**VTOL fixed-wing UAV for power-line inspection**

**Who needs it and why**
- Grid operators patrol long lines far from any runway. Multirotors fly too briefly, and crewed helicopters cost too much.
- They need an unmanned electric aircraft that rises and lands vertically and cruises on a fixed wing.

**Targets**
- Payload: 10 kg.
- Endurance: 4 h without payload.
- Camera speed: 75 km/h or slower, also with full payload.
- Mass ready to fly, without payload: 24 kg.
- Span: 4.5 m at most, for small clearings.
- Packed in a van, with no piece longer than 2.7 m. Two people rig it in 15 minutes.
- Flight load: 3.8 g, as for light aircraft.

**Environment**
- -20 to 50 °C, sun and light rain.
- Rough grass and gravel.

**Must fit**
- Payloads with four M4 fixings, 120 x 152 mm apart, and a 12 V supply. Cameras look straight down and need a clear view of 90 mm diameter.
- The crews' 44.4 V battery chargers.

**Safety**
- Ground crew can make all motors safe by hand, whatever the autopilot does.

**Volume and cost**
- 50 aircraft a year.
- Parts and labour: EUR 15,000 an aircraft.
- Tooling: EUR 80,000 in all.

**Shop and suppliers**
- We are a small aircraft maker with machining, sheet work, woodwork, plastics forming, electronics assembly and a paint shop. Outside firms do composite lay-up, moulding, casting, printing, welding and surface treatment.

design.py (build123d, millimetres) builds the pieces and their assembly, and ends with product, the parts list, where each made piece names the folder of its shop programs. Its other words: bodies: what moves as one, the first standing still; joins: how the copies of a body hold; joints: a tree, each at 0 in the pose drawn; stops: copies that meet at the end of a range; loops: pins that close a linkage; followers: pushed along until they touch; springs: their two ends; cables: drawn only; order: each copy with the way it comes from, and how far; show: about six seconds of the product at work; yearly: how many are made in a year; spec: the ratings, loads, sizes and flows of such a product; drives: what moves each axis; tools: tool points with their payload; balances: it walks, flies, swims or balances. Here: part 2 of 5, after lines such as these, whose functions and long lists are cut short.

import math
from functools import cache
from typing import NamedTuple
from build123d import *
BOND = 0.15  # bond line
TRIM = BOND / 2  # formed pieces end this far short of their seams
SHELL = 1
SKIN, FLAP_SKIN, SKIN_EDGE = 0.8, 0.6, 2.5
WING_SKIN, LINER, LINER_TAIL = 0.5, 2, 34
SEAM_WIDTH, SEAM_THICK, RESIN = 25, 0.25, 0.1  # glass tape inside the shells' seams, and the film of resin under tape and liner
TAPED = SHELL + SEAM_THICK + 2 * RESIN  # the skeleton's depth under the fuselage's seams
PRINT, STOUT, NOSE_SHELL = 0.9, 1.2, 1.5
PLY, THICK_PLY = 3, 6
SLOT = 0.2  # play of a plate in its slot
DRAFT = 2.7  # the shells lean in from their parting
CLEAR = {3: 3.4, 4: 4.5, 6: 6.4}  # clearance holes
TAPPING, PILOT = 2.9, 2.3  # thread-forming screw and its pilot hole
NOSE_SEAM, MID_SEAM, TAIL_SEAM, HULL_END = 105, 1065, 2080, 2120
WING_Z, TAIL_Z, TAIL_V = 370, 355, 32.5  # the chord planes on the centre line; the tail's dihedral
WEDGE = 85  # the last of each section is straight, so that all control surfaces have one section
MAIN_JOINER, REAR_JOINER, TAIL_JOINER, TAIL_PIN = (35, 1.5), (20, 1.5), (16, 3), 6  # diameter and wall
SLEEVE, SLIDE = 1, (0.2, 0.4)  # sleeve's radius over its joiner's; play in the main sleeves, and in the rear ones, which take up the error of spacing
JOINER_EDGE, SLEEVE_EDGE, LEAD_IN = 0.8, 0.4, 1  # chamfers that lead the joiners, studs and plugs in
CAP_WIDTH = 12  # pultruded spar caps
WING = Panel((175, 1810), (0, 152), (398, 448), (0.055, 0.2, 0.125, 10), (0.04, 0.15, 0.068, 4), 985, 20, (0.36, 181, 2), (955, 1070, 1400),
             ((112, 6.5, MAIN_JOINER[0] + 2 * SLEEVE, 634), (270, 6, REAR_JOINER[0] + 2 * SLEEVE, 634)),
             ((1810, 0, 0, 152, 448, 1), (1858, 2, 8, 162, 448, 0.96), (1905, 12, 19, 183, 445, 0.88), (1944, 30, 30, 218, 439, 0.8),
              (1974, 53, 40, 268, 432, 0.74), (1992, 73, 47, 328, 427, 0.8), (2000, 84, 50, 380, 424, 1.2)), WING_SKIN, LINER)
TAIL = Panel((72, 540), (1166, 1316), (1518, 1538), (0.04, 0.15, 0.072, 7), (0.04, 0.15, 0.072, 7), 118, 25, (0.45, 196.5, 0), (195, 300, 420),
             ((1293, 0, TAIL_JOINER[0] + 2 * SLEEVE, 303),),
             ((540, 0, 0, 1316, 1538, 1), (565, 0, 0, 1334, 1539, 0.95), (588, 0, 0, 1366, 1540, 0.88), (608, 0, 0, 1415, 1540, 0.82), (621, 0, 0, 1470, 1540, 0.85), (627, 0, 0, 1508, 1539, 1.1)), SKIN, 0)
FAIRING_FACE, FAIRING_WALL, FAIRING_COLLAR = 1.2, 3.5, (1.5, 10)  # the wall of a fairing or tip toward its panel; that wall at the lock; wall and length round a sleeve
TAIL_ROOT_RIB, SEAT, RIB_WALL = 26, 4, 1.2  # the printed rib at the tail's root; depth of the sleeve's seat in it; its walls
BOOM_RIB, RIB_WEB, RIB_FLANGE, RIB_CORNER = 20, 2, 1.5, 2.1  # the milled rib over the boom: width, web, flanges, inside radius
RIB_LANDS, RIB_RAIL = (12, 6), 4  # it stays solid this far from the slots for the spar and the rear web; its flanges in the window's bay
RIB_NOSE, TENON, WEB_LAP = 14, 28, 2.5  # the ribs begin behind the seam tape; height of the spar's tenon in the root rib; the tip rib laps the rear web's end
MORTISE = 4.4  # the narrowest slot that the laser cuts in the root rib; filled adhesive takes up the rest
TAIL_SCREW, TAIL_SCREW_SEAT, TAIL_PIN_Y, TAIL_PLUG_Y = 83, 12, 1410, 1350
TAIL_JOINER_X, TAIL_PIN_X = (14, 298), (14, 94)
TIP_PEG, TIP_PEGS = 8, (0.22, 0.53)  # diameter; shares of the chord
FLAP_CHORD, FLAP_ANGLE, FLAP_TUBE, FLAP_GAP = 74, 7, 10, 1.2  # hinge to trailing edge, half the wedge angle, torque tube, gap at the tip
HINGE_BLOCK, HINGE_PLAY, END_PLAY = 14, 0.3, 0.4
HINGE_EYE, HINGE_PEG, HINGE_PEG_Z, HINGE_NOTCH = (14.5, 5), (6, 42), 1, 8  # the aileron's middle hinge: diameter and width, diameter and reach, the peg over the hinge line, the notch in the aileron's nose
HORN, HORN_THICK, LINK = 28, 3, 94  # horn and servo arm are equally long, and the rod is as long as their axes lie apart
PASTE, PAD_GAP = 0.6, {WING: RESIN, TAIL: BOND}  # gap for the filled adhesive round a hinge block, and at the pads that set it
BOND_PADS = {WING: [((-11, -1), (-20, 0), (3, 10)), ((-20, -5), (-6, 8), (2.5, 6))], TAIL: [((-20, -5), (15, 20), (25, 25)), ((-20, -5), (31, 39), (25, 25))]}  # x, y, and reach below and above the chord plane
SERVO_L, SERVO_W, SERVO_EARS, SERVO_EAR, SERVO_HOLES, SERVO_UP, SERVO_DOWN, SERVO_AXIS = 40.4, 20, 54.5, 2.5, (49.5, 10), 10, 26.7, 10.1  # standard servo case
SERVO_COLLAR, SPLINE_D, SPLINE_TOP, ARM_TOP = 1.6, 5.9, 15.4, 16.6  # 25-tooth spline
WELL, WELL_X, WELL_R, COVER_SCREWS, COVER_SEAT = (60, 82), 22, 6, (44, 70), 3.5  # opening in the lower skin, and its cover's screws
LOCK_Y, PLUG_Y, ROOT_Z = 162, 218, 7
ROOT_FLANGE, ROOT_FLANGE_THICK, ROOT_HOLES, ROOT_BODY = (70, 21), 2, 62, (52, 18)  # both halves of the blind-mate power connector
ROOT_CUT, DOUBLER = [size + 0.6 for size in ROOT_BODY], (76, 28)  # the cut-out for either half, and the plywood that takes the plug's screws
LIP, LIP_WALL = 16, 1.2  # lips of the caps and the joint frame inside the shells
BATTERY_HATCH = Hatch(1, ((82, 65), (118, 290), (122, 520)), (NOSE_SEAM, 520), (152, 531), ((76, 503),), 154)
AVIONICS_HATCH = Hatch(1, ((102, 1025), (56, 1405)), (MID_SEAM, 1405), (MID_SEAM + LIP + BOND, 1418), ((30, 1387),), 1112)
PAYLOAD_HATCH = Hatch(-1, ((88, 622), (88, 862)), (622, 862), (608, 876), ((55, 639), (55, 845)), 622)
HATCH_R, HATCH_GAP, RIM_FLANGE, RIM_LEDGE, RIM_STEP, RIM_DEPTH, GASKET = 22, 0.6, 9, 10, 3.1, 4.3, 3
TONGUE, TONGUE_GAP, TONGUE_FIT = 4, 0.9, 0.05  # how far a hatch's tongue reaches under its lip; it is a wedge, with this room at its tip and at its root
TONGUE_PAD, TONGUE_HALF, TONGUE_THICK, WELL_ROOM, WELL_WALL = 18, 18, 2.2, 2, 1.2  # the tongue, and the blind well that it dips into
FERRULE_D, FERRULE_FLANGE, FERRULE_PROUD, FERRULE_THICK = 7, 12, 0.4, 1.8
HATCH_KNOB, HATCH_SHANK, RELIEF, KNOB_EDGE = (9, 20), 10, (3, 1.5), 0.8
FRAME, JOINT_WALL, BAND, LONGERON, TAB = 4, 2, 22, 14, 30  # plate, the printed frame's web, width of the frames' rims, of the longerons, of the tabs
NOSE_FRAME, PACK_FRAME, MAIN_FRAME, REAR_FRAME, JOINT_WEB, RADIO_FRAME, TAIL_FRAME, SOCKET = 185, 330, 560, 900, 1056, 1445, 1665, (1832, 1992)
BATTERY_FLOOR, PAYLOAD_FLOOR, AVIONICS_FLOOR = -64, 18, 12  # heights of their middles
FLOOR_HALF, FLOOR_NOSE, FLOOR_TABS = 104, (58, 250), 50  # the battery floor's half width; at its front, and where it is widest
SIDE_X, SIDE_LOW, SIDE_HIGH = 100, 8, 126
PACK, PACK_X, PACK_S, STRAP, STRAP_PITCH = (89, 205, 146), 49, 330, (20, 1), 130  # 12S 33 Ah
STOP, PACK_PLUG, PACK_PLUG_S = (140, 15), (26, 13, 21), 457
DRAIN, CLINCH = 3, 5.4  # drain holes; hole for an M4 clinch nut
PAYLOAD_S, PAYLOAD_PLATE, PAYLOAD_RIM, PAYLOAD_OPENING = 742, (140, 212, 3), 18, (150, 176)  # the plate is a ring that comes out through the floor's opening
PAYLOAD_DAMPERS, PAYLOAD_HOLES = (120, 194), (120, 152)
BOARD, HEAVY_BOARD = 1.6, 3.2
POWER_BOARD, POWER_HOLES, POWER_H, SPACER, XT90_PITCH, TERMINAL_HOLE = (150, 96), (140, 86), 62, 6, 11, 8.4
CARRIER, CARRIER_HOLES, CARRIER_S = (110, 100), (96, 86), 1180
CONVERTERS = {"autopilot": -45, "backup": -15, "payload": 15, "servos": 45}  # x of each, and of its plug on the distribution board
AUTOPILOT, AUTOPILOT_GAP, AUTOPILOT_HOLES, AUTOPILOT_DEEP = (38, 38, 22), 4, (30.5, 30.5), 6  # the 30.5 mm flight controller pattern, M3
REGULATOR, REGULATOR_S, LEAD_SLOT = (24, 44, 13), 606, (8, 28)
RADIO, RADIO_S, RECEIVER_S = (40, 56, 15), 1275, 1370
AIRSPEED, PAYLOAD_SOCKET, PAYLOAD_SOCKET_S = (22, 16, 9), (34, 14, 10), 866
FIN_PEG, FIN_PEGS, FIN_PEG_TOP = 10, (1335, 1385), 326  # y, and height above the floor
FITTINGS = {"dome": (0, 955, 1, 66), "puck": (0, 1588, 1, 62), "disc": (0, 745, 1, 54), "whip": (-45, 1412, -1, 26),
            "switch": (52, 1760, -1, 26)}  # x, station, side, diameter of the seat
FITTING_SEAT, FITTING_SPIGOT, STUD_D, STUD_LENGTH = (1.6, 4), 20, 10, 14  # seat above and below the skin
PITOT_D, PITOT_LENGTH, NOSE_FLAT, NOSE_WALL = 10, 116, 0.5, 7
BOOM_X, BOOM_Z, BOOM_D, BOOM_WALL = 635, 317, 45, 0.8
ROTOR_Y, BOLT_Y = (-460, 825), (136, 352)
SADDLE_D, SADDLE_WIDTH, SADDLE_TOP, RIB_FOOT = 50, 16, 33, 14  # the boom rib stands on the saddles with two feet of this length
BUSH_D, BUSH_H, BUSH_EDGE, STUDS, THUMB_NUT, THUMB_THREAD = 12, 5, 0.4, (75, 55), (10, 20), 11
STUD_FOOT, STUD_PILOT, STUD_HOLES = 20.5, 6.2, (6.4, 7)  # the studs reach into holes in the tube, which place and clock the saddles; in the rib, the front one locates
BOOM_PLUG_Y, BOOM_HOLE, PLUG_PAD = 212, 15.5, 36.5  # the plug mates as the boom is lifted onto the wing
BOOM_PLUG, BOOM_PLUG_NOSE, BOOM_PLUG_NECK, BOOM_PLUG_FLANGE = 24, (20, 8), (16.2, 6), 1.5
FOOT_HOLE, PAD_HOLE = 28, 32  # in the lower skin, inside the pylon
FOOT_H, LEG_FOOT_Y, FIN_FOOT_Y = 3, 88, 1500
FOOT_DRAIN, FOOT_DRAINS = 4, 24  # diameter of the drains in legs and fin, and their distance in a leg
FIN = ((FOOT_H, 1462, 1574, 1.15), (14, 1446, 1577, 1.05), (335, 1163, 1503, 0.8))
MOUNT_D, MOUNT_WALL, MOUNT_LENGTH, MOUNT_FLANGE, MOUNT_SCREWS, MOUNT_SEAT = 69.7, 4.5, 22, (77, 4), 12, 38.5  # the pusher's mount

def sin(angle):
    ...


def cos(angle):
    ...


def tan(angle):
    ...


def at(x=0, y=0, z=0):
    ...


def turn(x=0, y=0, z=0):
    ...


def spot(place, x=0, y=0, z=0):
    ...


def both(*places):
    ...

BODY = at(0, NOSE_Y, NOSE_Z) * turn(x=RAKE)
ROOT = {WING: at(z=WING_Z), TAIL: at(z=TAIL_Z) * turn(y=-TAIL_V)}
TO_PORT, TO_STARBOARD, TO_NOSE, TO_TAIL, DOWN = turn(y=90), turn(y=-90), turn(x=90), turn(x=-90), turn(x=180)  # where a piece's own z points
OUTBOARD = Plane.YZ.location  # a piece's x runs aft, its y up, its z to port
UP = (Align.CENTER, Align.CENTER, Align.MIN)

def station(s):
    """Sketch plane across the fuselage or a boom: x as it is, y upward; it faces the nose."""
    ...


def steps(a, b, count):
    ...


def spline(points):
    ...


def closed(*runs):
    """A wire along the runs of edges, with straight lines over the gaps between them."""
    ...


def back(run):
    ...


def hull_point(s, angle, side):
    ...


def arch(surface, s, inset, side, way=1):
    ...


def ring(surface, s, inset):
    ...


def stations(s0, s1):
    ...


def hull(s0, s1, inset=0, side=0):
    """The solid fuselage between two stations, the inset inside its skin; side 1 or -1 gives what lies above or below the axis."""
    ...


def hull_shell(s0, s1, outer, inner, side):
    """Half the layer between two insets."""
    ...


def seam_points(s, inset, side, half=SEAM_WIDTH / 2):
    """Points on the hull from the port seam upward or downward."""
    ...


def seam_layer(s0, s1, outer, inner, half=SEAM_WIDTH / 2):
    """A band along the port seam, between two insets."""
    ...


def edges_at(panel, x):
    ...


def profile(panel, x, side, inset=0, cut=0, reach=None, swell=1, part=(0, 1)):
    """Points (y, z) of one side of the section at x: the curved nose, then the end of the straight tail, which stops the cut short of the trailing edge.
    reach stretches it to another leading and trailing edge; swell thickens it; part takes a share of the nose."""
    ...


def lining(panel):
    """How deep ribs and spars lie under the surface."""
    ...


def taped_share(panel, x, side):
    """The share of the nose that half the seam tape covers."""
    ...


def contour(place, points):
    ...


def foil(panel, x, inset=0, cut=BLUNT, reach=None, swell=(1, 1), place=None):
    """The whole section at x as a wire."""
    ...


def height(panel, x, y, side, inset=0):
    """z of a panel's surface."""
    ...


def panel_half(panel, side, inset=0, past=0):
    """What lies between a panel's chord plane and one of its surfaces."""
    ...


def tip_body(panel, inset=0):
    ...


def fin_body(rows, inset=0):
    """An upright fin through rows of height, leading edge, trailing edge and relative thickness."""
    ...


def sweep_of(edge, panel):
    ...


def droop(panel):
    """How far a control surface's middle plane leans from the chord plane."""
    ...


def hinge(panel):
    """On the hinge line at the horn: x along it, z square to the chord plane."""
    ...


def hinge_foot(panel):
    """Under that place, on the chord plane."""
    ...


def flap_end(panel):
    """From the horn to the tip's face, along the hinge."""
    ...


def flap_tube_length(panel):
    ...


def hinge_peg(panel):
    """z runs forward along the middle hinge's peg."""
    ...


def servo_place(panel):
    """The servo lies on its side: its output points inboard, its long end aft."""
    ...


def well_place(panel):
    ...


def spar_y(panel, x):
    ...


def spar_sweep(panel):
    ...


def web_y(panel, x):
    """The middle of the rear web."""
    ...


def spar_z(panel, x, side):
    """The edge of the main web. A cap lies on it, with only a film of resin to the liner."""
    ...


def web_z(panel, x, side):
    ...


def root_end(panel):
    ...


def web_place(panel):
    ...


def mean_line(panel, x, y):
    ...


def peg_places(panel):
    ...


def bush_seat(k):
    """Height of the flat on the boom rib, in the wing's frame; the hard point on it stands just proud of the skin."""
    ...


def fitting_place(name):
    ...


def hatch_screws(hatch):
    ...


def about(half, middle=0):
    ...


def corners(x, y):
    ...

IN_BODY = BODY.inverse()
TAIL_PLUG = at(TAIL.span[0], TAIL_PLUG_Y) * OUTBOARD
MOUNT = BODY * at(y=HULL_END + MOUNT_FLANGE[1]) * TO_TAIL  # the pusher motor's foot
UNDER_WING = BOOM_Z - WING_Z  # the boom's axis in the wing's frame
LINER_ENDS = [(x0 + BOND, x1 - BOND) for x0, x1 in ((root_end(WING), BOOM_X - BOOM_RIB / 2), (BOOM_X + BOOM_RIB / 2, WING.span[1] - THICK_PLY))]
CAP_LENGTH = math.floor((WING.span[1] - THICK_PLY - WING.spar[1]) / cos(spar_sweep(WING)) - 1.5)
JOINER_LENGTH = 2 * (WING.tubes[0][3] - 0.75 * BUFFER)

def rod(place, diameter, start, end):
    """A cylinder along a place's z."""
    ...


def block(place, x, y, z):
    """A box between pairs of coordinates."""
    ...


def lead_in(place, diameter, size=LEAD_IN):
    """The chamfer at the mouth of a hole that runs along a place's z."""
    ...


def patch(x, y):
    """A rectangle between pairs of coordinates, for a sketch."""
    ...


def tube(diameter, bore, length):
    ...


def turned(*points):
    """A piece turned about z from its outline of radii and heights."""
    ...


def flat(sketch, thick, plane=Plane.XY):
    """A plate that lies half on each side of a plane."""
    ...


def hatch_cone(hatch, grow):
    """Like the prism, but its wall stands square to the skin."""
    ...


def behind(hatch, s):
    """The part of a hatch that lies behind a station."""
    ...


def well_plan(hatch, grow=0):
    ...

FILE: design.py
def tongue_well(hatch):
    """What the lip ahead of a hatch's rim gains and loses: a wall that is bonded to the rim, and a blind well, so that no rain gets past the gasket"""
    s, end, lip = hatch.reach[0] + LIP, hatch.rim[0] - BOND, SHELL + BOND + LIP_WALL
    floor, span = lip + TONGUE_GAP + TONGUE_THICK + WELL_ROOM, (s - 12, s + 32)
    wall = hull_shell(end - WELL_WALL, end, SHELL + BOND + 0.5, RIM_DEPTH, 1) & hatch_cone(behind(hatch, hatch.rim[0] - 2 * HATCH_R), RIM_FLANGE)
    ahead, aft = (block(at(), about(200), y, (0, 220)) for y in ((0, s), (s, 2000)))
    box = hull_shell(*span, SHELL + BOND + 0.5, floor + WELL_WALL, 1) & well_plan(hatch, WELL_WALL)
    hollow = [hull_shell(*span, outer, floor, 1) & well_plan(hatch) & part for outer, part in ((lip, ahead), (-1, aft))]
    return [wall, box], hollow


def hatch_rim(hatch):
    """A flange under the shell, and a lower ledge for the gasket"""
    (s0, s1), opening = hatch.rim, behind(hatch, hatch.rim[0] - 2 * HATCH_R)
    with BuildPart() as part:
        add(hull_shell(s0, s1, SHELL + BOND, RIM_DEPTH, hatch.side))
        if hatch.side > 0:  # a rib under the front ledge, and room for the tongue's well
            add(hull_shell(hatch.seal + 3, hatch.seal + 5, RIM_STEP + 0.5, RIM_DEPTH + 6, hatch.side))
            add(well_plan(hatch, WELL_WALL + BOND), mode=Mode.SUBTRACT)
        add(hatch_cone(opening, RIM_FLANGE), mode=Mode.INTERSECT)
        add(hatch_cone(behind(hatch, hatch.seal), -RIM_LEDGE), mode=Mode.SUBTRACT)
        add(hull_shell(s0 - 4, s1 + 4, -1, RIM_STEP, hatch.side) & hatch_cone(opening, 0.3), mode=Mode.SUBTRACT)
        add(hull_shell(s0 - 4, s1 + 4, SHELL + BOND + LIP_WALL, RIM_DEPTH + 8, hatch.side) - hatch_cone(opening, 0.3 + LIP_WALL), mode=Mode.SUBTRACT)
        for place in hatch_screws(hatch):
            add(rod(place, 18, -RIM_STEP - 3.2, -RIM_STEP - 0.6))
            add(rod(place, 10, -RIM_STEP - 9.5, -RIM_STEP))
            add(rod(place, 5, -RIM_STEP - 8, 0), mode=Mode.SUBTRACT)  # blind, for an M4 heat-set insert
    return part.part


def make_battery_rim():
    return hatch_rim(BATTERY_HATCH)


def make_avionics_rim():
    return hatch_rim(AVIONICS_HATCH)


def make_payload_rim():
    return hatch_rim(PAYLOAD_HATCH)


def gasket(hatch):
    """Foam tape at its free height: the hatch squeezes it by 30%"""
    with BuildPart() as part:
        add(hull_shell(hatch.rim[0] + 1, hatch.rim[1], RIM_STEP - GASKET, RIM_STEP, hatch.side))
        add(hatch_cone(behind(hatch, hatch.seal), -1.5), mode=Mode.INTERSECT)
        add(hatch_cone(behind(hatch, hatch.seal), -7.5), mode=Mode.SUBTRACT)
    return part.part


def make_battery_gasket():
    return gasket(BATTERY_HATCH)


def make_avionics_gasket():
    return gasket(AVIONICS_HATCH)


def make_payload_gasket():
    return gasket(PAYLOAD_HATCH)


def tongue(hatch):
    """Bonded under the hatch's front, it wedges under the lip there and draws the hatch down on its gasket"""
    s, lip = hatch.reach[0] + LIP, SHELL + BOND + LIP_WALL
    ramp = ((s - 2 * TONGUE, 2 * TONGUE_GAP - TONGUE_FIT), (s, TONGUE_FIT), (s + 3, TONGUE_FIT))
    with BuildPart() as part:
        add(hull_shell(s - TONGUE, s + TONGUE_PAD, SHELL + BOND, lip + TONGUE_GAP + TONGUE_THICK, 1))
        add(block(at(), about(TONGUE_HALF), (s - 10, s + 30), (5, 200)), mode=Mode.INTERSECT)
        add(Solid.make_loft([closed(arch(hull_point, u, -1, 1), arch(hull_point, u, lip + gap, 1, -1)) for u, gap in ramp], ruled=True), mode=Mode.SUBTRACT)
    return part.part


def make_battery_tongue():
    return tongue(BATTERY_HATCH)


def make_avionics_tongue():
    return tongue(AVIONICS_HATCH)


FERRULE_OUTLINE = [(CLEAR[4] / 2, -RIM_STEP), (FERRULE_FLANGE / 2, -RIM_STEP), (FERRULE_FLANGE / 2, FERRULE_THICK - RIM_STEP), (FERRULE_D / 2, FERRULE_THICK - RIM_STEP), (FERRULE_D / 2, FERRULE_PROUD), (CLEAR[4] / 2, FERRULE_PROUD)]


def make_hatch_ferrule():
    return turned(*FERRULE_OUTLINE)


def make_hatch_thumb_screw():
    r, high = HATCH_KNOB[0] / 2, HATCH_KNOB[1]
    return turned((0, -HATCH_SHANK), (1.5, -HATCH_SHANK), (2, 0.5 - HATCH_SHANK), (2, -RELIEF[1]), (RELIEF[0] / 2, -RELIEF[1]), (RELIEF[0] / 2, 0), (r, 0), (r, high - KNOB_EDGE), (r - KNOB_EDGE, high), (0, high))  # M4


def make_nose_cap():
    inner, lip_end = SHELL + BOND + LIP_WALL, BATTERY_HATCH.rim[0] - BOND
    gained, lost = tongue_well(BATTERY_HATCH)
    with BuildPart() as lip:
        add(hull(NOSE_SEAM - 4, lip_end, SHELL + BOND))
        add(hull(NOSE_SEAM - 8, lip_end + 4, inner), mode=Mode.SUBTRACT)
        add(block(at(), about(200), (NOSE_SEAM + LIP, lip_end + 9), (-200, 20)), mode=Mode.SUBTRACT)
        add(gained)
        add(lost, mode=Mode.SUBTRACT)
    with BuildPart() as part:
        add(hull(NOSE_FLAT, NOSE_SEAM))
        add(hull(NOSE_WALL, NOSE_SEAM - 3, NOSE_SHELL), mode=Mode.SUBTRACT)
        add(hull(NOSE_SEAM - 6, NOSE_SEAM + 6, inner - 0.3), mode=Mode.SUBTRACT)
        add(lip.part)
        add(rod(TO_TAIL, STUD_D + 0.4, -1, 2 * NOSE_WALL), mode=Mode.SUBTRACT)
        with BuildSketch(Plane.XY.offset(-30)):  # cooling inlet under the chin
            with Locations((0, 72)), GridLocations(22, 0, 3, 1):
                SlotOverall(22, 10, rotation=90)
        extrude(amount=-70, mode=Mode.SUBTRACT)
    return part.part


def make_tail_cap():
    mount = IN_BODY * MOUNT * at(z=-MOUNT_FLANGE[1] - MOUNT_SCREWS)
    with BuildPart() as part:
        add(hull(TAIL_SEAM, HULL_END))
        add(hull(TAIL_SEAM - LIP, TAIL_SEAM + 4, SHELL + BOND))
        add(rod(TO_TAIL, MOUNT_D + 0.3, TAIL_SEAM, HULL_END + 1), mode=Mode.SUBTRACT)
        add(hull(TAIL_SEAM - LIP - 1, HULL_END - MOUNT_LENGTH, SHELL + BOND + JOINT_WALL), mode=Mode.SUBTRACT)
        for angle in steps(0, 270, 3):
            add(rod(mount * turn(z=angle) * TO_PORT, CLEAR[4], 30, 50), mode=Mode.SUBTRACT)
            add(rod(mount * turn(z=angle) * TO_PORT, 9, MOUNT_SEAT, 50), mode=Mode.SUBTRACT)
    return part.part


def fitting_seat(name):
    x, s, side, diameter = FITTINGS[name]
    with BuildPart() as part:
        add(rod(at(), diameter, -14, FITTING_SEAT[0]))
        add(fitting_place(name).inverse() * hull(s - 60, s + 60, -BOND, side), mode=Mode.SUBTRACT)
        add(rod(at(), FITTING_SPIGOT, -FITTING_SEAT[1], 1))
        Cylinder(STUD_D / 2 + 0.2, 30, mode=Mode.SUBTRACT)
    return part.part


def make_dome_seat():
    return fitting_seat("dome")


def make_puck_seat():
    return fitting_seat("puck")


def make_disc_seat():
    return fitting_seat("disc")


def make_whip_seat():
    return fitting_seat("whip")


def make_switch_seat():
    return fitting_seat("switch")


def make_ventral_fin():
    (low, *_), (knee, *_), (top, *_) = FIN
    with BuildPart() as room:
        add(fin_body(FIN[1:], STOUT))
        add([block(at(), about(30), about(FIN_PEG / 2 + 1, y), (FIN_PEG_TOP - 55, top + 1)) for y in FIN_PEGS], mode=Mode.SUBTRACT)
    with BuildPart() as part:
        add(fin_body(FIN))
        add(room.part, mode=Mode.SUBTRACT)
        add(BODY * hull(1650, HULL_END, -BOND), mode=Mode.SUBTRACT)
        add([rod(at(0, y), FIN_PEG, FIN_PEG_TOP - 50, FIN_PEG_TOP) for y in FIN_PEGS])
        add(rod(at(0, FIN_FOOT_Y + FOOT_DRAINS / 2), FOOT_DRAIN, low - 1, knee + 2), mode=Mode.SUBTRACT)  # drain
    return part.part


# ================================================================ the fuselage's skeleton
def hull_section(s, inset):
    return station(s).to_local_coords(Face(ring(hull_point, s, inset)))


def frame_outline(s, bars=(), slots=(), top=None, holes=(), inset=SHELL + BOND, band=BAND, taped=True):
    """A rim with cross bars, slots for tabs, and notches for the longerons and the seam tapes."""
    narrow = s - FRAME / 2 if s < 600 else s + FRAME / 2
    with BuildSketch() as windows:
        add(hull_section(narrow, band + 2))
        for bar in bars:
            add(patch(*bar), mode=Mode.SUBTRACT)
    with BuildSketch() as outline:
        add(hull_section(narrow, inset))
        add(windows.sketch, mode=Mode.SUBTRACT)
        inner = min(longeron_x(u) for u in about(FRAME / 2, s)) - LONGERON - 0.1
        for cut in [*slots, ((inner, 200), about(FRAME / 2 + SLOT / 2)), ((-200, -inner), about(FRAME / 2 + SLOT / 2))]:
            add(patch(*cut), mode=Mode.SUBTRACT)
        if taped:
            relief = min(seam_points(narrow, TAPED, side)[-1].X for side in (1, -1))
            add([patch(x, about(SEAM_WIDTH / 2 + 0.5)) for x in ((relief, 200), (-200, -relief))], mode=Mode.SUBTRACT)
        if top:
            add(patch(about(200), (top, 200)), mode=Mode.SUBTRACT)
        if holes:
            with Locations(*holes):
                Circle(CLEAR[3] / 2, mode=Mode.SUBTRACT)
    return outline.sketch


def longeron_x(s):
    return arch(hull_point, s, TAPED, 1)[1].X - FRAME / 2 * tan(DRAFT) - 0.03


def cross_bar(h):
    return about(200), about(10, h)


def floor_slots(h, x=FLOOR_TABS):
    return [(about(TAB / 2 + SLOT / 2, way * x), about(FRAME / 2 + SLOT / 2, h)) for way in (1, -1)]


SIDE_POSTS = [(about(10, way * SIDE_X), (PAYLOAD_FLOOR, 200)) for way in (1, -1)]
SIDE_TAB = 81  # height of the side plates' tabs
SIDE_SLOTS = [(about(FRAME / 2 + SLOT / 2, way * SIDE_X), about(TAB / 2 + SLOT / 2, SIDE_TAB)) for way in (1, -1)]


def battery_frame(s, half, bar):
    seat = BATTERY_FLOOR - FRAME / 2
    return flat(frame_outline(s, [(about(200), (seat - bar, seat))], [(about(half), (seat, 30))], top=24), FRAME, Plane.XZ)


def make_nose_frame():
    return battery_frame(NOSE_FRAME, FLOOR_NOSE[0] + 6, 16)


def make_pack_frame():
    """It is solid under the packs."""
    return battery_frame(PACK_FRAME, FLOOR_HALF + 2, 50)


def make_main_frame():
    bars = [cross_bar(BATTERY_FLOOR), cross_bar(PAYLOAD_FLOOR), cross_bar(POWER_H + POWER_HOLES[1] / 2), *SIDE_POSTS]
    holes = [(x, POWER_H + h) for x, h in corners(*POWER_HOLES)]
    return flat(frame_outline(MAIN_FRAME, bars, floor_slots(BATTERY_FLOOR) + floor_slots(PAYLOAD_FLOOR, 30) + SIDE_SLOTS, holes=holes), FRAME, Plane.XZ)


def make_rear_frame():
    return flat(frame_outline(REAR_FRAME, [cross_bar(PAYLOAD_FLOOR), *SIDE_POSTS], floor_slots(PAYLOAD_FLOOR, 30) + SIDE_SLOTS), FRAME, Plane.XZ)


def make_radio_frame():
    return flat(frame_outline(RADIO_FRAME, [cross_bar(AVIONICS_FLOOR)], floor_slots(AVIONICS_FLOOR, 30), band=19), FRAME, Plane.XZ)


def make_tail_frame():
    return flat(frame_outline(TAIL_FRAME, band=19), FRAME, Plane.XZ)


def make_joint_frame():
    """A band under the seam between fore and aft shells, on a web."""
    s0, s1 = MID_SEAM - LIP, MID_SEAM + LIP
    inner = min(longeron_x(s0), longeron_x(s1)) - LONGERON - 0.1
    gained, lost = tongue_well(AVIONICS_HATCH)
    with BuildPart() as part:
        add(hull(s0, s1, SHELL + BOND))
        add(hull(s0 - 3, s1 + 3, SHELL + BOND + LIP_WALL), mode=Mode.SUBTRACT)
        add(at(y=JOINT_WEB + (FRAME - JOINT_WALL) / 2) * flat(frame_outline(JOINT_WEB, [cross_bar(AVIONICS_FLOOR)], floor_slots(AVIONICS_FLOOR, 30), inset=SHELL + 1, band=20, taped=False), JOINT_WALL, Plane.XZ))
        add([block(at(), x, (s0 - 1, s1 + 1), about(FRAME / 2 + SLOT / 2)) for x in ((inner + 4, 200), (-200, -inner - 4))], mode=Mode.SUBTRACT)
        relief = seam_layer(s0 - 3, s1 + 3, 0, TAPED, SEAM_WIDTH / 2 + 0.5)
        add([relief, relief.mirror(Plane.YZ)], mode=Mode.SUBTRACT)
        add(gained)
        add(lost, mode=Mode.SUBTRACT)
    return part.part


def make_longeron():
    """It lies along the seam, and carries the seam tape on its edge."""
    places = stations(NOSE_SEAM + LIP + 40, SOCKET[0] - 0.2)
    edges = [[Vector(longeron_x(s) - inset, s) for s in places] for inset in (0, LONGERON)]
    with BuildSketch() as outline:
        add(Face(closed(*[([Edge.make_spline(p)], p[0], p[-1]) for p in (edges[0], edges[1][::-1])])))
    return flat(outline.sketch, FRAME)


def joiner_places():
    return [(IN_BODY * ROOT[WING] * at(0, y, z)).position for y, z, _, _ in WING.tubes]

def make_side_plate():
    """It hangs on the wing's sleeves, and carries two frames and the payload floor."""
    s0, s1 = MAIN_FRAME + FRAME / 2, REAR_FRAME - FRAME / 2
    main, rear = joiner_places()
    with BuildSketch() as outline:
        add(patch((s0, s1), (SIDE_LOW, SIDE_HIGH - 10)))
        with Locations((main.Y, main.Z)):
            Circle(SIDE_HIGH - main.Z)
        add(patch((s0 - FRAME, s1 + FRAME), about(TAB / 2, SIDE_TAB)))
        for place, (_, _, diameter, _) in zip((main, rear), WING.tubes):
            with Locations((place.Y, place.Z)):
                Circle(diameter / 2 + BOND, mode=Mode.SUBTRACT)
        with Locations(((s0 + main.Y) / 2 - 8, 68)):
            RectangleRounded(60, 68, 12, mode=Mode.SUBTRACT)
        with Locations(((main.Y + rear.Y) / 2 + 4, 70)):
            RectangleRounded(92, 72, 12, mode=Mode.SUBTRACT)
        with Locations(((rear.Y + s1) / 2 + 3, 66)):
            RectangleRounded(30, 60, 12, mode=Mode.SUBTRACT)
        with Locations((PAYLOAD_S, PAYLOAD_FLOOR)), GridLocations(PAYLOAD_DAMPERS[1], 0, 2, 1):
            Rectangle(TAB + SLOT, FRAME + SLOT, mode=Mode.SUBTRACT)
    return flat(outline.sketch, FRAME, Plane.YZ)


def floor_outline(s0, s1, halves, tabs, front_tabs=True):
    """A floor between two frames, with tabs at x."""
    a, b = s0 + FRAME / 2 if front_tabs else s0 - FRAME / 2, s1 - FRAME / 2
    with BuildSketch() as outline:
        with BuildLine():
            Polyline((halves[0], a), (halves[1], b), (-halves[1], b), (-halves[0], a), close=True)
        make_face()
        for x in about(tabs):
            add(patch(about(TAB / 2, x), (a - FRAME * front_tabs, b + FRAME)))
    return outline.sketch


def strap_places():
    return [(way * PACK_X, PACK_S + along * STRAP_PITCH / 2) for way in (1, -1) for along in (-1, 1)]


def make_battery_floor():
    with BuildSketch() as outline:
        add(floor_outline(FLOOR_NOSE[1], MAIN_FRAME, (FLOOR_HALF, FLOOR_HALF), FLOOR_TABS, False))
        add(Face(Wire.make_polygon([(way * x, s - FRAME / 2) for way, x, s in ((-1, FLOOR_NOSE[0], NOSE_FRAME), (1, FLOOR_NOSE[0], NOSE_FRAME), (1, FLOOR_HALF, FLOOR_NOSE[1]), (-1, FLOOR_HALF, FLOOR_NOSE[1]))])))
        with Locations((0, PACK_S)), GridLocations(0, STRAP_PITCH, 1, 2):  # for the straps
            Rectangle(2 * PACK_X - PACK[0] + 1, STRAP[0] + 2, mode=Mode.SUBTRACT)
            with GridLocations(2 * PACK_X + PACK[0] + 3, 0, 2, 1):
                Rectangle(4, STRAP[0] + 2, mode=Mode.SUBTRACT)
        with Locations((0, PACK_S)), GridLocations(2 * PACK_X, 54, 2, 2):
            RectangleRounded(60, 38, 8, mode=Mode.SUBTRACT)
        with Locations((0, MAIN_FRAME - 50)), GridLocations(2 * PACK_X, 0, 2, 1):
            RectangleRounded(72, 64, 12, mode=Mode.SUBTRACT)
    return flat(outline.sketch, FRAME)


def make_pack_stop():
    with BuildSketch() as outline:
        Rectangle(*STOP)
    return flat(outline.sketch, THICK_PLY)


def make_payload_floor():
    with BuildSketch() as outline:
        add(floor_outline(MAIN_FRAME, REAR_FRAME, [SIDE_X - FRAME / 2] * 2, 30))
        with Locations((0, PAYLOAD_S)):
            with GridLocations(0, PAYLOAD_DAMPERS[1], 1, 2):  # a tab in the side plate beside each damper
                Rectangle(2 * SIDE_X + FRAME, TAB)
            RectangleRounded(*PAYLOAD_OPENING, 12, mode=Mode.SUBTRACT)  # the payload hangs through here
            with GridLocations(*PAYLOAD_DAMPERS, 2, 2):
                Circle(CLEAR[4] / 2, mode=Mode.SUBTRACT)
        with Locations((0, MAIN_FRAME)), GridLocations(2 * (FLOOR_HALF - 10), 0, 2, 1):  # room for the board's nuts
            RectangleRounded(68, 36, 6, mode=Mode.SUBTRACT)
        with Locations(*[(x, REGULATOR_S) for x in CONVERTERS.values()]):
            SlotOverall(*LEAD_SLOT[::-1], rotation=90, mode=Mode.SUBTRACT)
        with Locations((0, PAYLOAD_SOCKET_S)):
            SlotOverall(*LEAD_SLOT[::-1], mode=Mode.SUBTRACT)
    return flat(outline.sketch, FRAME)


def make_avionics_floor():
    with BuildSketch() as outline:
        add(floor_outline(JOINT_WEB, RADIO_FRAME, (66, 50), 30))
        with Locations((0, CARRIER_S)):
            RectangleRounded(70, 130, 12, mode=Mode.SUBTRACT)
            with GridLocations(*CARRIER_HOLES, 2, 2):
                Circle(CLEAR[4] / 2, mode=Mode.SUBTRACT)
        with Locations(*[(0, s) for s in (JOINT_WEB + 30, (RADIO_S + RECEIVER_S) / 2, RADIO_FRAME - 29)]):
            RectangleRounded(74, 32, 12, mode=Mode.SUBTRACT)
    return flat(outline.sketch, FRAME)


def make_payload_plate():
    """The payload's screws go in from below at the corners, beside its body."""
    wide, long, thick = PAYLOAD_PLATE
    with BuildPart() as part:
        with BuildSketch():
            RectangleRounded(wide, long, 9)
            for pitch, diameter in ((PAYLOAD_DAMPERS, CLEAR[4]), (PAYLOAD_HOLES, CLINCH)):
                with GridLocations(*pitch, 2, 2):
                    Circle(diameter / 2, mode=Mode.SUBTRACT)
            RectangleRounded(wide - 2 * PAYLOAD_RIM, long - PAYLOAD_RIM, 16, mode=Mode.SUBTRACT)
        extrude(amount=thick)
    return part.part


def make_tail_socket():
    """A liner in the tail cone that takes the tail's joiners and pins, and the fin's pegs; two tongues lap the seams as far as the tail cap."""
    end = TAIL_SEAM - LIP - 1
    sockets = [(place, d) for y, d in ((TAIL.tubes[0][0], TAIL_JOINER[0]), (TAIL_PIN_Y, TAIL_PIN)) for place in both(IN_BODY * ROOT[TAIL] * at(y=y) * TO_PORT)]
    pegs = [IN_BODY * at(0, y, FIN_PEG_TOP) * DOWN for y in FIN_PEGS]
    with BuildPart() as room:
        add(hull(SOCKET[0] - 4, end + 4, SHELL + BOND + LIP_WALL))
        for y, d in ((TAIL.tubes[0][0], TAIL_JOINER[0]), (TAIL_PIN_Y, TAIL_PIN)):
            with BuildSketch(Plane(IN_BODY * at(0, y, TAIL_Z) * TO_NOSE)):  # a V-shaped beam
                with BuildLine():
                    Polyline(*[(way * 80 * cos(TAIL_V), abs(way) * 80 * sin(TAIL_V) + (d / 2 + 3) / cos(TAIL_V) * up) for up, ways in ((1, (1, 0, -1)), (-1, (-1, 0, 1))) for way in ways], close=True)
                make_face()
            extrude(amount=d / 2 + 3, both=True, mode=Mode.SUBTRACT)
        add([rod(place, FIN_PEG + 7, -3, 60) for place in pegs], mode=Mode.SUBTRACT)
    with BuildPart() as part:
        add(hull(SOCKET[0], end, SHELL + BOND))
        add(room.part, mode=Mode.SUBTRACT)
        add([block(at(), about(80), (SOCKET[1], end + 1), z) for z in ((LIP / 2, 80), (-80, -LIP / 2))], mode=Mode.SUBTRACT)
        add([rod(place, d + 0.3, TAIL_JOINER_X[0], 80) for place, d in sockets], mode=Mode.SUBTRACT)
        add([rod(place, FIN_PEG + play, -0.5, 60) for place, play in zip(pegs, (0.3, 1))], mode=Mode.SUBTRACT)  # the front one locates
        add([rod(place, 10, 30, 80) for place in both(IN_BODY * ROOT[TAIL] * at(y=TAIL_PLUG_Y) * TO_PORT)], mode=Mode.SUBTRACT)
    return part.part


def board(size, thick, *patterns):
    """Each pattern is the spacing of four holes, and their diameter."""
    with BuildPart() as part:
        with BuildSketch():
            RectangleRounded(*size, 4)
            for spacing, diameter in patterns:
                with GridLocations(*spacing, 2, 2):
                    Circle(diameter / 2, mode=Mode.SUBTRACT)
        extrude(amount=thick)
    return part.part


def make_distribution_board():
    return board(POWER_BOARD, HEAVY_BOARD, (POWER_HOLES, 3.2))


def make_carrier_board():
    return board(CARRIER, BOARD, (CARRIER_HOLES, 4.3), (AUTOPILOT_HOLES, 3.2))


# ================================================================ wing and tail skins
def cove(panel, side, grow=0):
    """The notch for the control surface, with draft."""
    y = FLAP_CHORD * cos(droop(panel)) - WEDGE
    sections = []
    for z in (-2, 30):
        more = grow + z * tan(DRAFT)
        sections.append(hinge_foot(panel) * at(z=side * z) * patch((-HINGE_BLOCK - more, 900), (y - more, 120)).outer_wire())
    return Solid.make_loft(sections, ruled=True)


def well(panel, grow=0):
    """The servo's opening in the lower skin, with draft."""
    sections = []
    for z in (8, -25):
        more = grow - z * tan(DRAFT)
        with BuildSketch() as outline:
            RectangleRounded(WELL[0] + 2 * more, WELL[1] + 2 * more, WELL_R + more)
        sections.append(well_place(panel) * at(z=z) * outline.sketch.face().outer_wire())
    return Solid.make_loft(sections, ruled=True)


def recessed(body, panel, side, inset=0):
    """A half panel with its cove and the servo's well, rounded where the sheet is drawn over their edges."""
    foot = hinge_foot(panel).inverse()
    with BuildPart() as part:
        add(body)
        add([cove(panel, side, inset)] + [well(panel, inset)] * (side < 0), mode=Mode.SUBTRACT)
        points = [(edge, edge @ 0.5) for edge in part.edges()]
        fillet([edge for edge, p in points if side * p.Z > 2 and (side > 0 or spot(foot, *p).X > -HINGE_BLOCK) and p.X < panel.span[1] - 9 and edge in part.edges(Select.NEW)
                and abs(p.Z - height(panel, p.X, p.Y, side, inset)) < 0.3], SKIN_EDGE - inset)
    return part.part


def skin_holes(panel, side):
    """Holes that are drilled in a skin: a place just outside, with z outward, the diameter and the depth."""
    if panel is TAIL:
        upright = [(TAIL_SCREW, TAIL.tubes[0][0], 7)] * (side > 0)
    else:
        upright = [(BOOM_X, y, BUSH_D + 0.3 if side > 0 else FOOT_HOLE) for y in BOLT_Y] + [(BOOM_X, BOOM_PLUG_Y, PAD_HOLE)] * (side < 0)
    holes = [(at(x, y, height(panel, x, y, side) + 2 * side) * (at() if side > 0 else DOWN), diameter, 6 + diameter / 2) for x, y, diameter in upright]
    return holes + [(hinge_peg(panel) * at(z=9) * DOWN, HINGE_PEG[0] + 0.3, 8)] * (panel is WING and side > 0)


def skin_plug(panel, side, past, below):
    """The room under a skin, carried on past its ends and through the chord plane."""
    sections = []
    for x in (panel.span[0] - past, panel.span[1] + past):
        points = profile(panel, x, side, panel.skin)
        points[-1] = (points[-1][0] + below / tan((panel.upper if side > 0 else panel.lower)[3]), -side * below)
        nose = Vector(x, points[0][0] - below * tan(DRAFT), -side * below)
        sections.append(closed(contour(at(x), points), ([], nose, nose)))
    return recessed(Solid.make_loft(sections, ruled=True), panel, side, panel.skin)


@cache
def skin(panel, side):
    with BuildPart() as part:
        add(recessed(panel_half(panel, side, past=-TRIM), panel, side))
        add(skin_plug(panel, side, 2, 1), mode=Mode.SUBTRACT)
        split(bisect_by=Plane.XY.offset(side * TRIM), keep=Keep.TOP if side > 0 else Keep.BOTTOM)
        for place, diameter, depth in skin_holes(panel, side):
            add(rod(place, diameter, -depth, 0), mode=Mode.SUBTRACT)
    return part.part


def liner_points(x, side, depth):
    """The liner's section at a depth under its outer face, from the nose tape aft."""
    return profile(WING, x, side, WING.skin + RESIN + depth, LINER_TAIL - 2, part=(taped_share(WING, WING.span[1], side) + 0.005, 1))


@cache
def liner(side, outer):
    """Inboard or outboard of the boom rib. It is cut from foam sheet, bent hot, and bonded into a wing skin while that lies in its mould"""
    sections = [closed(contour(at(x), liner_points(x, side, 0)), back(contour(at(x), liner_points(x, side, LINER)))) for x in LINER_ENDS[outer]]
    room, slope = SKIN_EDGE + 1, (WING.upper if side > 0 else WING.lower)[3]
    tail = hinge_foot(WING) * at(y=FLAP_CHORD * cos(droop(WING))) * turn(x=-side * slope)
    with BuildPart() as part:
        add(Solid.make_loft(sections, ruled=True))
        add([block(tail, (start, 900), (-cut / cos(slope), 20), about(20)) for start, cut in ((-900, LINER_TAIL), (-HINGE_BLOCK - room, WEDGE + room))], mode=Mode.SUBTRACT)
        if outer and side < 0:
            with BuildSketch(Plane(tail)), Locations((WELL_X, spot(tail.inverse() * well_place(WING)).Y)):
                RectangleRounded(*[size + 2 * room + 2 for size in WELL], WELL_R + room)
            extrude(amount=20, both=True, mode=Mode.SUBTRACT)
    return part.part


@cache
def nose_tape(panel):
    """It laps the seam along the leading edge from inside"""
    def section(x):
        outer, inner = panel.skin + RESIN, panel.skin + RESIN + SEAM_THICK
        runs = [[Vector(x, y, z) for y, z in profile(panel, x, side, inset, part=(0, taped_share(panel, x, side)))[:-1:2]][::way] for inset, side, way in ((outer, 1, 1), (inner, 1, -1), (inner, -1, 1), (outer, -1, -1))]
        return closed(*[([spline(p)], p[0], p[-1]) for p in runs])
    return Solid.make_loft([section(x) for x in steps(root_end(panel) + 1, panel.span[1] - THICK_PLY - 1, 4)])


@cache
def tip(panel):
    x, bearing = panel.span[1], hinge(panel) * at(flap_end(panel)) * TO_PORT
    with BuildPart() as room:
        add(tip_body(panel, PRINT))
        add(block(at(), (x - 1, x + FAIRING_FACE), (0, 2000), about(50)), mode=Mode.SUBTRACT)
        add(block(hinge(panel) * at(flap_end(panel)), (-3, 14), about(9), about(20)), mode=Mode.SUBTRACT)
    with BuildPart() as part:
        add(tip_body(panel))
        add(room.part, mode=Mode.SUBTRACT)
        depth = flap_tube_length(panel) - (HINGE_BLOCK - 3) - flap_end(panel) + END_PLAY
        add(rod(bearing, FLAP_TUBE + HINGE_PLAY, -3, depth), mode=Mode.SUBTRACT)
        for y, z in peg_places(panel):
            add(rod(at(x, y, z) * TO_PORT, TIP_PEG, -THICK_PLY, 1))
            add(rod(at(x, y, z) * TO_PORT, TIP_PEG - 3.5, -THICK_PLY, 4), mode=Mode.SUBTRACT)  # the powder runs out here
    return part.part


@cache
def hinge_block(panel):
    """The inboard bearing, bonded into the corner of the cove"""
    with BuildPart() as part:
        add(block(hinge(panel), (PASTE - HINGE_BLOCK, -END_PLAY), (FLAP_CHORD * cos(droop(panel)) - WEDGE + PASTE, 100), about(30)))
        chamfer(min(part.edges().filter_by(Axis.Z), key=lambda edge: edge.center().X + edge.center().Y), SKIN_EDGE)
        add([cove(panel, side, -PAD_GAP[panel]) & block(hinge_foot(panel), x, y, sorted((0, side * z[side > 0]))) for side in (1, -1) for x, y, z in BOND_PADS[panel]])
        add(Solid.make_loft([foil(panel, x) for x in about(30, panel.flap)], ruled=True), mode=Mode.INTERSECT)
        add(rod(hinge(panel) * TO_PORT, FLAP_TUBE + HINGE_PLAY, 3 - HINGE_BLOCK - END_PLAY, 1), mode=Mode.SUBTRACT)
    return part.part


def make_middle_hinge():
    """An eye round the aileron's tube; its peg passes the cove's wall and the rear web, and is bonded into a rib"""
    (diameter, wide), wall = HINGE_EYE, WEDGE - FLAP_CHORD
    with BuildPart() as part:
        add(rod(TO_PORT, diameter, *about(wide / 2)))
        add(block(at(), about(wide / 2), (-wall, 0), about(wide / 2)))
        add(rod(at(z=HINGE_PEG_Z) * TO_NOSE, HINGE_PEG[0], FLAP_CHORD * sin(FLAP_ANGLE) + 0.6, HINGE_PEG[1]))
        add(rod(TO_PORT, FLAP_TUBE + HINGE_PLAY, *about(wide)), mode=Mode.SUBTRACT)
    return part.part


@cache
def servo_cover(panel):
    """It lies flush in the lower skin and carries the servo on two lugs"""
    place, foot = well_place(panel), hinge_foot(panel)
    middle, top = -LINK - SERVO_AXIS + SERVO_L / 2, hinge(panel).position.Z + SERVO_W / 2
    with BuildPart() as frame:  # all that stands on the cover
        with BuildSketch(Plane(place)):
            with GridLocations(*COVER_SCREWS, 2, 2):
                Circle(4.5)
        extrude(amount=-30)
        for way in (1, -1):
            add(block(foot, (ARM_TOP, ARM_TOP + 9), about(4.3, middle + way * SERVO_HOLES[0] / 2), (-30, top)))
    with BuildPart() as part:
        with BuildSketch(Plane(place)):
            RectangleRounded(WELL[0] - 0.6, WELL[1] - 0.6, WELL_R - 0.3)
        extrude(amount=-30)
        add(panel_half(panel, -1, STOUT), mode=Mode.SUBTRACT)
        add(frame.part)
        with BuildPart(mode=Mode.INTERSECT):
            add(Solid.make_loft([foil(panel, x) for x in about(100, panel.flap + WELL_X)], ruled=True))
        add(block(foot, (-1, HORN_THICK + 1), about(16, -LINK), (-40, 0)), mode=Mode.SUBTRACT)  # the arm's slot
        for x, y in corners(*COVER_SCREWS):
            add(rod(place * at(x, y), 3.2, -COVER_SEAT - 1, 1), mode=Mode.SUBTRACT)
            add(rod(place * at(x, y), 6.2, -30, -COVER_SEAT), mode=Mode.SUBTRACT)
        add([rod(p, PILOT, -12, 0) for p in ear_screws(panel)], mode=Mode.SUBTRACT)
    return part.part


def ear_screws(panel):
    return [servo_place(panel) * at(SERVO_AXIS - SERVO_L / 2 + x, y, SERVO_EAR) for x, y in corners(*SERVO_HOLES)]


@cache
def make_servo_frame():
    """Bonded on the rim of the well, it takes the cover's screws"""
    with BuildPart() as part:
        with BuildSketch():
            RectangleRounded(WELL[0] + 10, WELL[1] + 10, WELL_R + 5)
            RectangleRounded(WELL[0] - 2, SERVO_EARS + 6, 2, mode=Mode.SUBTRACT)
        extrude(amount=2)
        with GridLocations(*COVER_SCREWS, 2, 2):
            Cylinder(3.5, 7, align=UP)
            Cylinder(PILOT / 2, 7, align=UP, mode=Mode.SUBTRACT)
    return part.part


# ================================================================ ribs and spars
def slot_width(thick, across_it, sweep):
    return (thick + SLOT) / cos(sweep) + across_it * tan(sweep)


def rib_outline(panel, x, thick, inset, full=False, lap=0):
    """The section at a depth under the surface, up to the rear web, lapping its end, or on to the trailing edge."""
    with BuildSketch() as outline:
        add(Face(foil(panel, x + thick / 2, inset + 0.03, 32 if full else 60, place=OUTBOARD.inverse())))
        if not full:
            add(patch((web_y(panel, x - thick / 2) - PLY / 2 - 0.05 + lap, 2000), about(50)), mode=Mode.SUBTRACT)
    return outline.sketch


def spar_notches(panel, x, thick):
    """The main web's slot from above, and the caps' notches."""
    y, sweep = spar_y(panel, x), spar_sweep(panel)
    cuts = [patch(about(slot_width(PLY, thick, sweep) / 2, y), (mean_line(panel, x, y), 50))]
    if panel.spar[2]:
        wide = about(slot_width(CAP_WIDTH, thick, sweep) / 2, y)
        cuts += [patch(wide, (spar_z(panel, x + thick / 2, 1) - 0.03, 50)), patch(wide, (-50, spar_z(panel, x + thick / 2, -1) + 0.03))]
    return cuts


def window(panel, x, y0, y1, rim=5):
    """A lightening hole between two places along the chord."""
    low, high = max(height(panel, x, y, -1) for y in (y0 + 6, y1 - 6)), min(height(panel, x, y, 1) for y in (y0 + 6, y1 - 6))
    with BuildSketch() as hole:
        with Locations(((y0 + y1) / 2, (low + high) / 2)):
            SlotOverall(y1 - y0, round(high - low - 2 * rim))
    return hole.sketch


def rib(panel, k):
    x = panel.ribs[k]
    lead, spar, tubes = edges_at(panel, x)[0], spar_y(panel, x), [t for t in panel.tubes if x < t[3]]
    with BuildSketch() as outline:
        add(rib_outline(panel, x, PLY, lining(panel)))
        add(patch((0, lead + RIB_NOSE), about(50)), mode=Mode.SUBTRACT)
        if x > panel.spar[1]:
            for cut in spar_notches(panel, x, PLY):
                add(cut, mode=Mode.SUBTRACT)
        for y, z, diameter, _ in tubes:
            with Locations((y, z)):
                Circle(diameter / 2 + BOND, mode=Mode.SUBTRACT)
        front_end = tubes[0][0] - tubes[0][2] / 2 - 8 if tubes else spar - 12
        rear_end = tubes[1][0] - tubes[1][2] / 2 - 8 if len(tubes) > 1 else web_y(panel, x) - 10
        if panel is WING and x == WING.ribs[-1]:  # a slot for the middle hinge's peg
            peg = spot(hinge_peg(panel), z=HINGE_PEG[1] + 0.5)
            add(patch((peg.Y, 2000), about(HINGE_PEG[0] / 2 + BOND, peg.Z)), mode=Mode.SUBTRACT)
            rear_end = peg.Y - 10
        for y0, y1 in ((lead + 26, front_end), (spar + 12, rear_end)):
            if y1 - y0 > 30:
                add(window(panel, x, y0, y1, 5 + panel.liner), mode=Mode.SUBTRACT)
    return flat(outline.sketch, PLY, Plane.YZ)


def tip_rib(panel):
    with BuildSketch() as outline:
        add(rib_outline(panel, panel.span[1] - THICK_PLY / 2, THICK_PLY, panel.skin + BOND, lap=WEB_LAP))
        with Locations(*peg_places(panel)):
            Circle(TIP_PEG / 2 + 0.25, mode=Mode.SUBTRACT)
    return flat(outline.sketch, THICK_PLY, Plane.YZ)


def make_wing_tip_rib():
    return tip_rib(WING)


def make_tail_tip_rib():
    return tip_rib(TAIL)


def make_wing_root_rib():
    x = WING.span[0] + THICK_PLY / 2
    with BuildSketch() as outline:
        add(rib_outline(WING, x, THICK_PLY, WING.skin + BOND, True))
        add(patch(about(MORTISE / 2, spar_y(WING, x)), about((TENON + SLOT) / 2, ROOT_Z)), mode=Mode.SUBTRACT)
        for y, z, diameter, _ in WING.tubes:
            with Locations((y, z)):
                Circle(diameter / 2 + BOND, mode=Mode.SUBTRACT)
        with Locations((LOCK_Y, ROOT_Z)):
            Circle(CLEAR[6] / 2, mode=Mode.SUBTRACT)
        with Locations((PLUG_Y, ROOT_Z)):
            RectangleRounded(*ROOT_CUT, 2, mode=Mode.SUBTRACT)
            with GridLocations(ROOT_HOLES, 0, 2, 1):
                Circle(PILOT / 2, mode=Mode.SUBTRACT)
        add(window(WING, x, 28, 82), mode=Mode.SUBTRACT)
    return flat(outline.sketch, THICK_PLY, Plane.YZ)


def make_plug_doubler():
    """Bonded behind the root rib, it gives the plug's screws their hold."""
    with BuildSketch() as outline:
        RectangleRounded(*DOUBLER, 4)
        RectangleRounded(*ROOT_CUT, 2, mode=Mode.SUBTRACT)
        with GridLocations(ROOT_HOLES, 0, 2, 1):
            Circle(PILOT / 2, mode=Mode.SUBTRACT)
    return flat(outline.sketch, THICK_PLY)


def rib_pockets(panel, x, bosses, cut):
    """What a printed rib can spare inside its rim, between the bosses (y and half width) and the sleeves' seats."""
    with BuildSketch() as pockets:
        add(Face(foil(panel, x, SKIN + RIB_WALL, cut, place=OUTBOARD.inverse())))
        for y, half in bosses:
            add(patch(about(half + RIB_WALL, y), about(50)), mode=Mode.SUBTRACT)
        for y, _, diameter, _ in panel.tubes:
            add(patch(about(diameter / 2 + RIB_WALL, y), about(50)), mode=Mode.SUBTRACT)
    return pockets.sketch


def boom_rib_notches():
    """y, half width, side and floor of the notches for the spar caps and the hard points."""
    caps = slot_width(CAP_WIDTH, BOOM_RIB, spar_sweep(WING)) / 2 + RIB_CORNER
    return [*[(spar_y(WING, BOOM_X), caps, side, spar_z(WING, BOOM_X + BOOM_RIB / 2, side) - 0.05 * side) for side in (1, -1)],
            *[(y, BUSH_D / 2 + RIB_CORNER + 0.4, 1, bush_seat(k)) for k, y in enumerate(BOLT_Y)]]


def boom_rib_slots():
    """y and half width of the slots for the two webs."""
    return [(line(WING, BOOM_X), slot_width(PLY, BOOM_RIB, spar_sweep(WING)) / 2) for line in (spar_y, web_y)]


@cache
def boom_rib_outline():
    (y0, z0, diameter, _), end = WING.tubes[0], BOLT_Y[1] + RIB_FOOT / 2
    nose, corner = diameter / 2 + 3, diameter / 4
    feet = [*[(about(RIB_FOOT / 2, y), UNDER_WING + SADDLE_TOP) for y in BOLT_Y], (about(BOOM_RIB / 2, BOOM_PLUG_Y), UNDER_WING + PLUG_PAD)]
    notches = boom_rib_notches() + [(y, half, 1, mean_line(WING, BOOM_X, y) - RIB_CORNER) for y, half in boom_rib_slots()]
    with BuildSketch() as outline:
        add(Face(Wire.make_polygon([(y0 - nose, z0 - corner), (y0, z0 - corner - nose), (end, -50), (end, 50), (y0, z0 + corner + nose), (y0 - nose, z0 + corner)])))
        for x in about(BOOM_RIB / 2, BOOM_X):
            add(rib_outline(WING, x, 0, WING.skin + BOND, True), mode=Mode.INTERSECT)
        for ends, sole in feet:
            add(patch(ends, (sole, 0)))
            fillet([v for v in outline.vertices() if sole + 1 < v.Y < 0 and v.X < end - 1 and min(abs(v.X - y) for y in ends) < 0.01], RIB_CORNER)
        for y, half, side, floor in notches:
            with Locations((y, floor + side * 20)):
                RectangleRounded(2 * half, 40, RIB_CORNER, mode=Mode.SUBTRACT)
    return outline.sketch


@cache
def boom_rib_pockets():
    """Bays between the front stud, the solid lands at the webs' slots and the rear sleeve; the flanges step round the notches."""
    spar, web_ = (about(half + land, y) for (y, half), land in zip(boom_rib_slots(), RIB_LANDS))
    rear, _, diameter, _ = WING.tubes[1]
    ring_, column = diameter / 2 + BOND + RIB_FLANGE, STUD_HOLES[1] / 2 + RIB_FLANGE

    def edge(y, side, flange):
        floors = [floor for middle, wide, where, floor in boom_rib_notches() if where == side and abs(y - middle) < wide + flange + 0.1]
        return y, side * (min(side * z for z in (height(WING, BOOM_X + BOOM_RIB / 2, y, side, WING.skin + BOND), *floors)) - flange)
    with BuildSketch() as pockets:
        for bay, flange in (((BOLT_Y[0] + column, spar[0]), RIB_FLANGE), ((spar[1], BOOM_PLUG_Y + BOOM_RIB, rear - ring_), RIB_RAIL), ((rear + ring_, web_[0]), RIB_FLANGE)):
            with BuildLine():
                FilletPolyline(*[edge(y, -1, flange) for y in bay], *[edge(y, 1, flange) for y in bay[::-1]], radius=RIB_CORNER, close=True)
            make_face()
    return pockets.sketch


def boom_rib_window():
    """The way through the web for the boom's loom and the aileron's lead."""
    with BuildSketch() as outline:
        with Locations((BOOM_PLUG_Y, ROOT_Z)):
            RectangleRounded(BOOM_RIB, 50, RIB_CORNER)
        add(boom_rib_pockets(), mode=Mode.INTERSECT)
        fillet(outline.vertices().filter_by(lambda v: abs(abs(v.X - BOOM_PLUG_Y) - BOOM_RIB / 2) < 0.01), RIB_CORNER)
    return outline.sketch


def boom_rib_holes():
    """Drilled from below: the place on a foot, with z downward, the diameter and the depth."""
    studs = [(at(0, y, UNDER_WING + SADDLE_TOP) * DOWN, diameter, bush_seat(k) - UNDER_WING - SADDLE_TOP + 3) for k, (y, diameter) in enumerate(zip(BOLT_Y, STUD_HOLES))]
    return [*studs, (at(0, BOOM_PLUG_Y, UNDER_WING + PLUG_PAD) * DOWN, BOOM_PLUG_NECK[0] + 0.3, BOOM_RIB / 2 + 3)]


def make_boom_rib():
    """The nuts clamp it to the boom's saddles, and it hands the rotors' lift and pitching moment to both joiners and the spar."""
    with BuildPart() as part:
        add(flat(boom_rib_outline(), BOOM_RIB, Plane.YZ))
        add([at(x) * flat(boom_rib_pockets(), BOOM_RIB, Plane.YZ) for x in about((BOOM_RIB + RIB_WEB) / 2)], mode=Mode.SUBTRACT)
        add(flat(boom_rib_window(), BOOM_RIB, Plane.YZ), mode=Mode.SUBTRACT)
        for y, z, diameter, _ in WING.tubes:
            add([rod(place, diameter + 2 * BOND, RIB_WEB / 2, BOOM_RIB) for place in both(at(0, y, z) * TO_PORT)], mode=Mode.SUBTRACT)
        add([rod(place, diameter, -depth, 0) for place, diameter, depth in boom_rib_holes()], mode=Mode.SUBTRACT)
        add([lead_in(place * DOWN, diameter) for place, diameter, _ in boom_rib_holes()[:2]], mode=Mode.SUBTRACT)
    return part.part


def make_tail_root_rib():
    x0, x1, y = TAIL.span[0], root_end(TAIL), TAIL.tubes[0][0]
    with BuildPart() as part:
        add(Solid.make_loft([foil(TAIL, x, SKIN + BOND + 0.03, 32) for x in (x0, x1)], ruled=True))
        add(rod(at(y=y) * TO_PORT, TAIL_JOINER[0] + 0.3, x0, x1), mode=Mode.SUBTRACT)
        add(rod(at(y=y) * TO_PORT, TAIL.tubes[0][2] + 2 * BOND, x1 - SEAT, x1), mode=Mode.SUBTRACT)
        add(rod(at(y=TAIL_PIN_Y) * TO_PORT, TAIL_PIN + 0.3, x0, x1), mode=Mode.SUBTRACT)
        add([lead_in(at(x0, y) * TO_PORT, TAIL_JOINER[0] + 0.3), lead_in(at(x0, TAIL_PIN_Y) * TO_PORT, TAIL_PIN + 0.3)], mode=Mode.SUBTRACT)
        add(block(TAIL_PLUG, about(7.15), about(3.15), (0, TAIL_ROOT_RIB)), mode=Mode.SUBTRACT)
        with BuildSketch(Plane.YZ.offset(x0 + RIB_WALL)):
            add(rib_pockets(TAIL, x1, [(TAIL_PLUG_Y, 7), (TAIL_PIN_Y, TAIL_PIN / 2), (web_y(TAIL, x1), PLY / 2)], 40))
        extrude(amount=TAIL_ROOT_RIB, mode=Mode.SUBTRACT)
        for place in (at(TAIL_SCREW, y), at(TAIL_SCREW, y) * DOWN):  # alike on both faces, so that it serves both panels
            add(rod(place, CLEAR[3], 0, 30), mode=Mode.SUBTRACT)
            add(rod(place, 6.5, TAIL_SCREW_SEAT, 30), mode=Mode.SUBTRACT)
    return part.part

def web(panel, start, sweep, line, edge, crossings):
    """A spar's web from x = start to the tip rib, slotted from below where it crosses ribs."""
    end, short = panel.span[1] - THICK_PLY, PLY / 2 * tan(sweep) + 0.02
    with BuildSketch() as outline:
        with BuildLine():
            Polyline(*[((x - start) / cos(sweep) + way * short, edge(panel, x, side)) for x, way, side in ((start, 1, -1), (end, -1, -1), (end, -1, 1), (start, 1, 1))], close=True)
        make_face()
        for x, thick in crossings:
            add(patch(about(slot_width(thick, PLY, sweep) / 2, (x - start) / cos(sweep)), (-50, mean_line(panel, x, line(panel, x)))), mode=Mode.SUBTRACT)
    return outline.sketch


def main_web(panel):
    crossings = [(x, PLY) for x in panel.ribs if x > panel.spar[1]] + [(BOOM_X, BOOM_RIB)] * (panel is WING)
    with BuildSketch() as outline:
        add(web(panel, panel.spar[1], spar_sweep(panel), spar_y, spar_z, crossings))
        if panel is WING:  # the tenon hands the spar's shear to the root rib
            add(patch((0.3 - THICK_PLY, 1), about(TENON / 2, ROOT_Z)))
    return flat(outline.sketch, PLY, Plane.XZ)


def rear_web(panel):
    with BuildSketch() as outline:
        add(web(panel, root_end(panel), sweep_of(panel.trail, panel), web_y, web_z, [(BOOM_X, BOOM_RIB)] * (panel is WING)))
        if panel is WING:
            peg = spot(web_place(panel).inverse() * hinge_peg(panel))
            with Locations((peg.X, peg.Z)):
                Circle(HINGE_PEG[0] / 2 + BOND, mode=Mode.SUBTRACT)
    return flat(outline.sketch, PLY, Plane.XZ)


def make_wing_spar_web():
    return main_web(WING)


def make_wing_rear_web():
    return rear_web(WING)


def make_tail_spar_web():
    return main_web(TAIL)


def make_tail_rear_web():
    return rear_web(TAIL)


def make_spar_cap():
    with BuildPart() as part:
        Box(CAP_LENGTH, CAP_WIDTH, WING.spar[2])
    return part.part


def sleeve_wall(k):
    return SLEEVE - SLIDE[k] / 2


def sleeve(panel, k, length):
    """The sleeves are bonded in with the joiners in them, so that they lie in line and parallel."""
    r = panel.tubes[k][2] / 2
    bore = r - sleeve_wall(k)
    return turned((r, 0), (r, length), (bore + SLEEVE_EDGE, length), (bore, length - SLEEVE_EDGE), (bore, SLEEVE_EDGE), (bore + SLEEVE_EDGE, 0))


def joiner(diameter, wall):
    r = diameter / 2
    return turned((r - wall, 0), (r - JOINER_EDGE, 0), (r, 3 * JOINER_EDGE), (r, JOINER_LENGTH - 3 * JOINER_EDGE), (r - JOINER_EDGE, JOINER_LENGTH), (r - wall, JOINER_LENGTH))


def make_main_wing_sleeve():
    return sleeve(WING, 0, WING.tubes[0][3] - WING.span[0])


def make_rear_wing_sleeve():
    return sleeve(WING, 1, WING.tubes[1][3] - WING.span[0])


def make_main_centre_sleeve():
    return sleeve(WING, 0, 2 * WING.span[0] - 1)


def make_rear_centre_sleeve():
    return sleeve(WING, 1, 2 * WING.span[0] - 1)


def make_tail_sleeve():
    return sleeve(TAIL, 0, TAIL.tubes[0][3] - root_end(TAIL) + SEAT)


def make_main_joiner():
    return joiner(*MAIN_JOINER)


def make_rear_joiner():
    return joiner(*REAR_JOINER)


def make_tail_joiner():
    with BuildPart() as part:
        add(tube(TAIL_JOINER[0], TAIL_JOINER[0] - 2 * TAIL_JOINER[1], TAIL_JOINER_X[1] - TAIL_JOINER_X[0]))
        add(rod(at(z=TAIL_SCREW - TAIL_JOINER_X[0]) * TO_TAIL, 3, 0, 10), mode=Mode.SUBTRACT)  # M3
    return part.part


def make_tail_pin():
    return tube(TAIL_PIN, 0, TAIL_PIN_X[1] - TAIL_PIN_X[0])
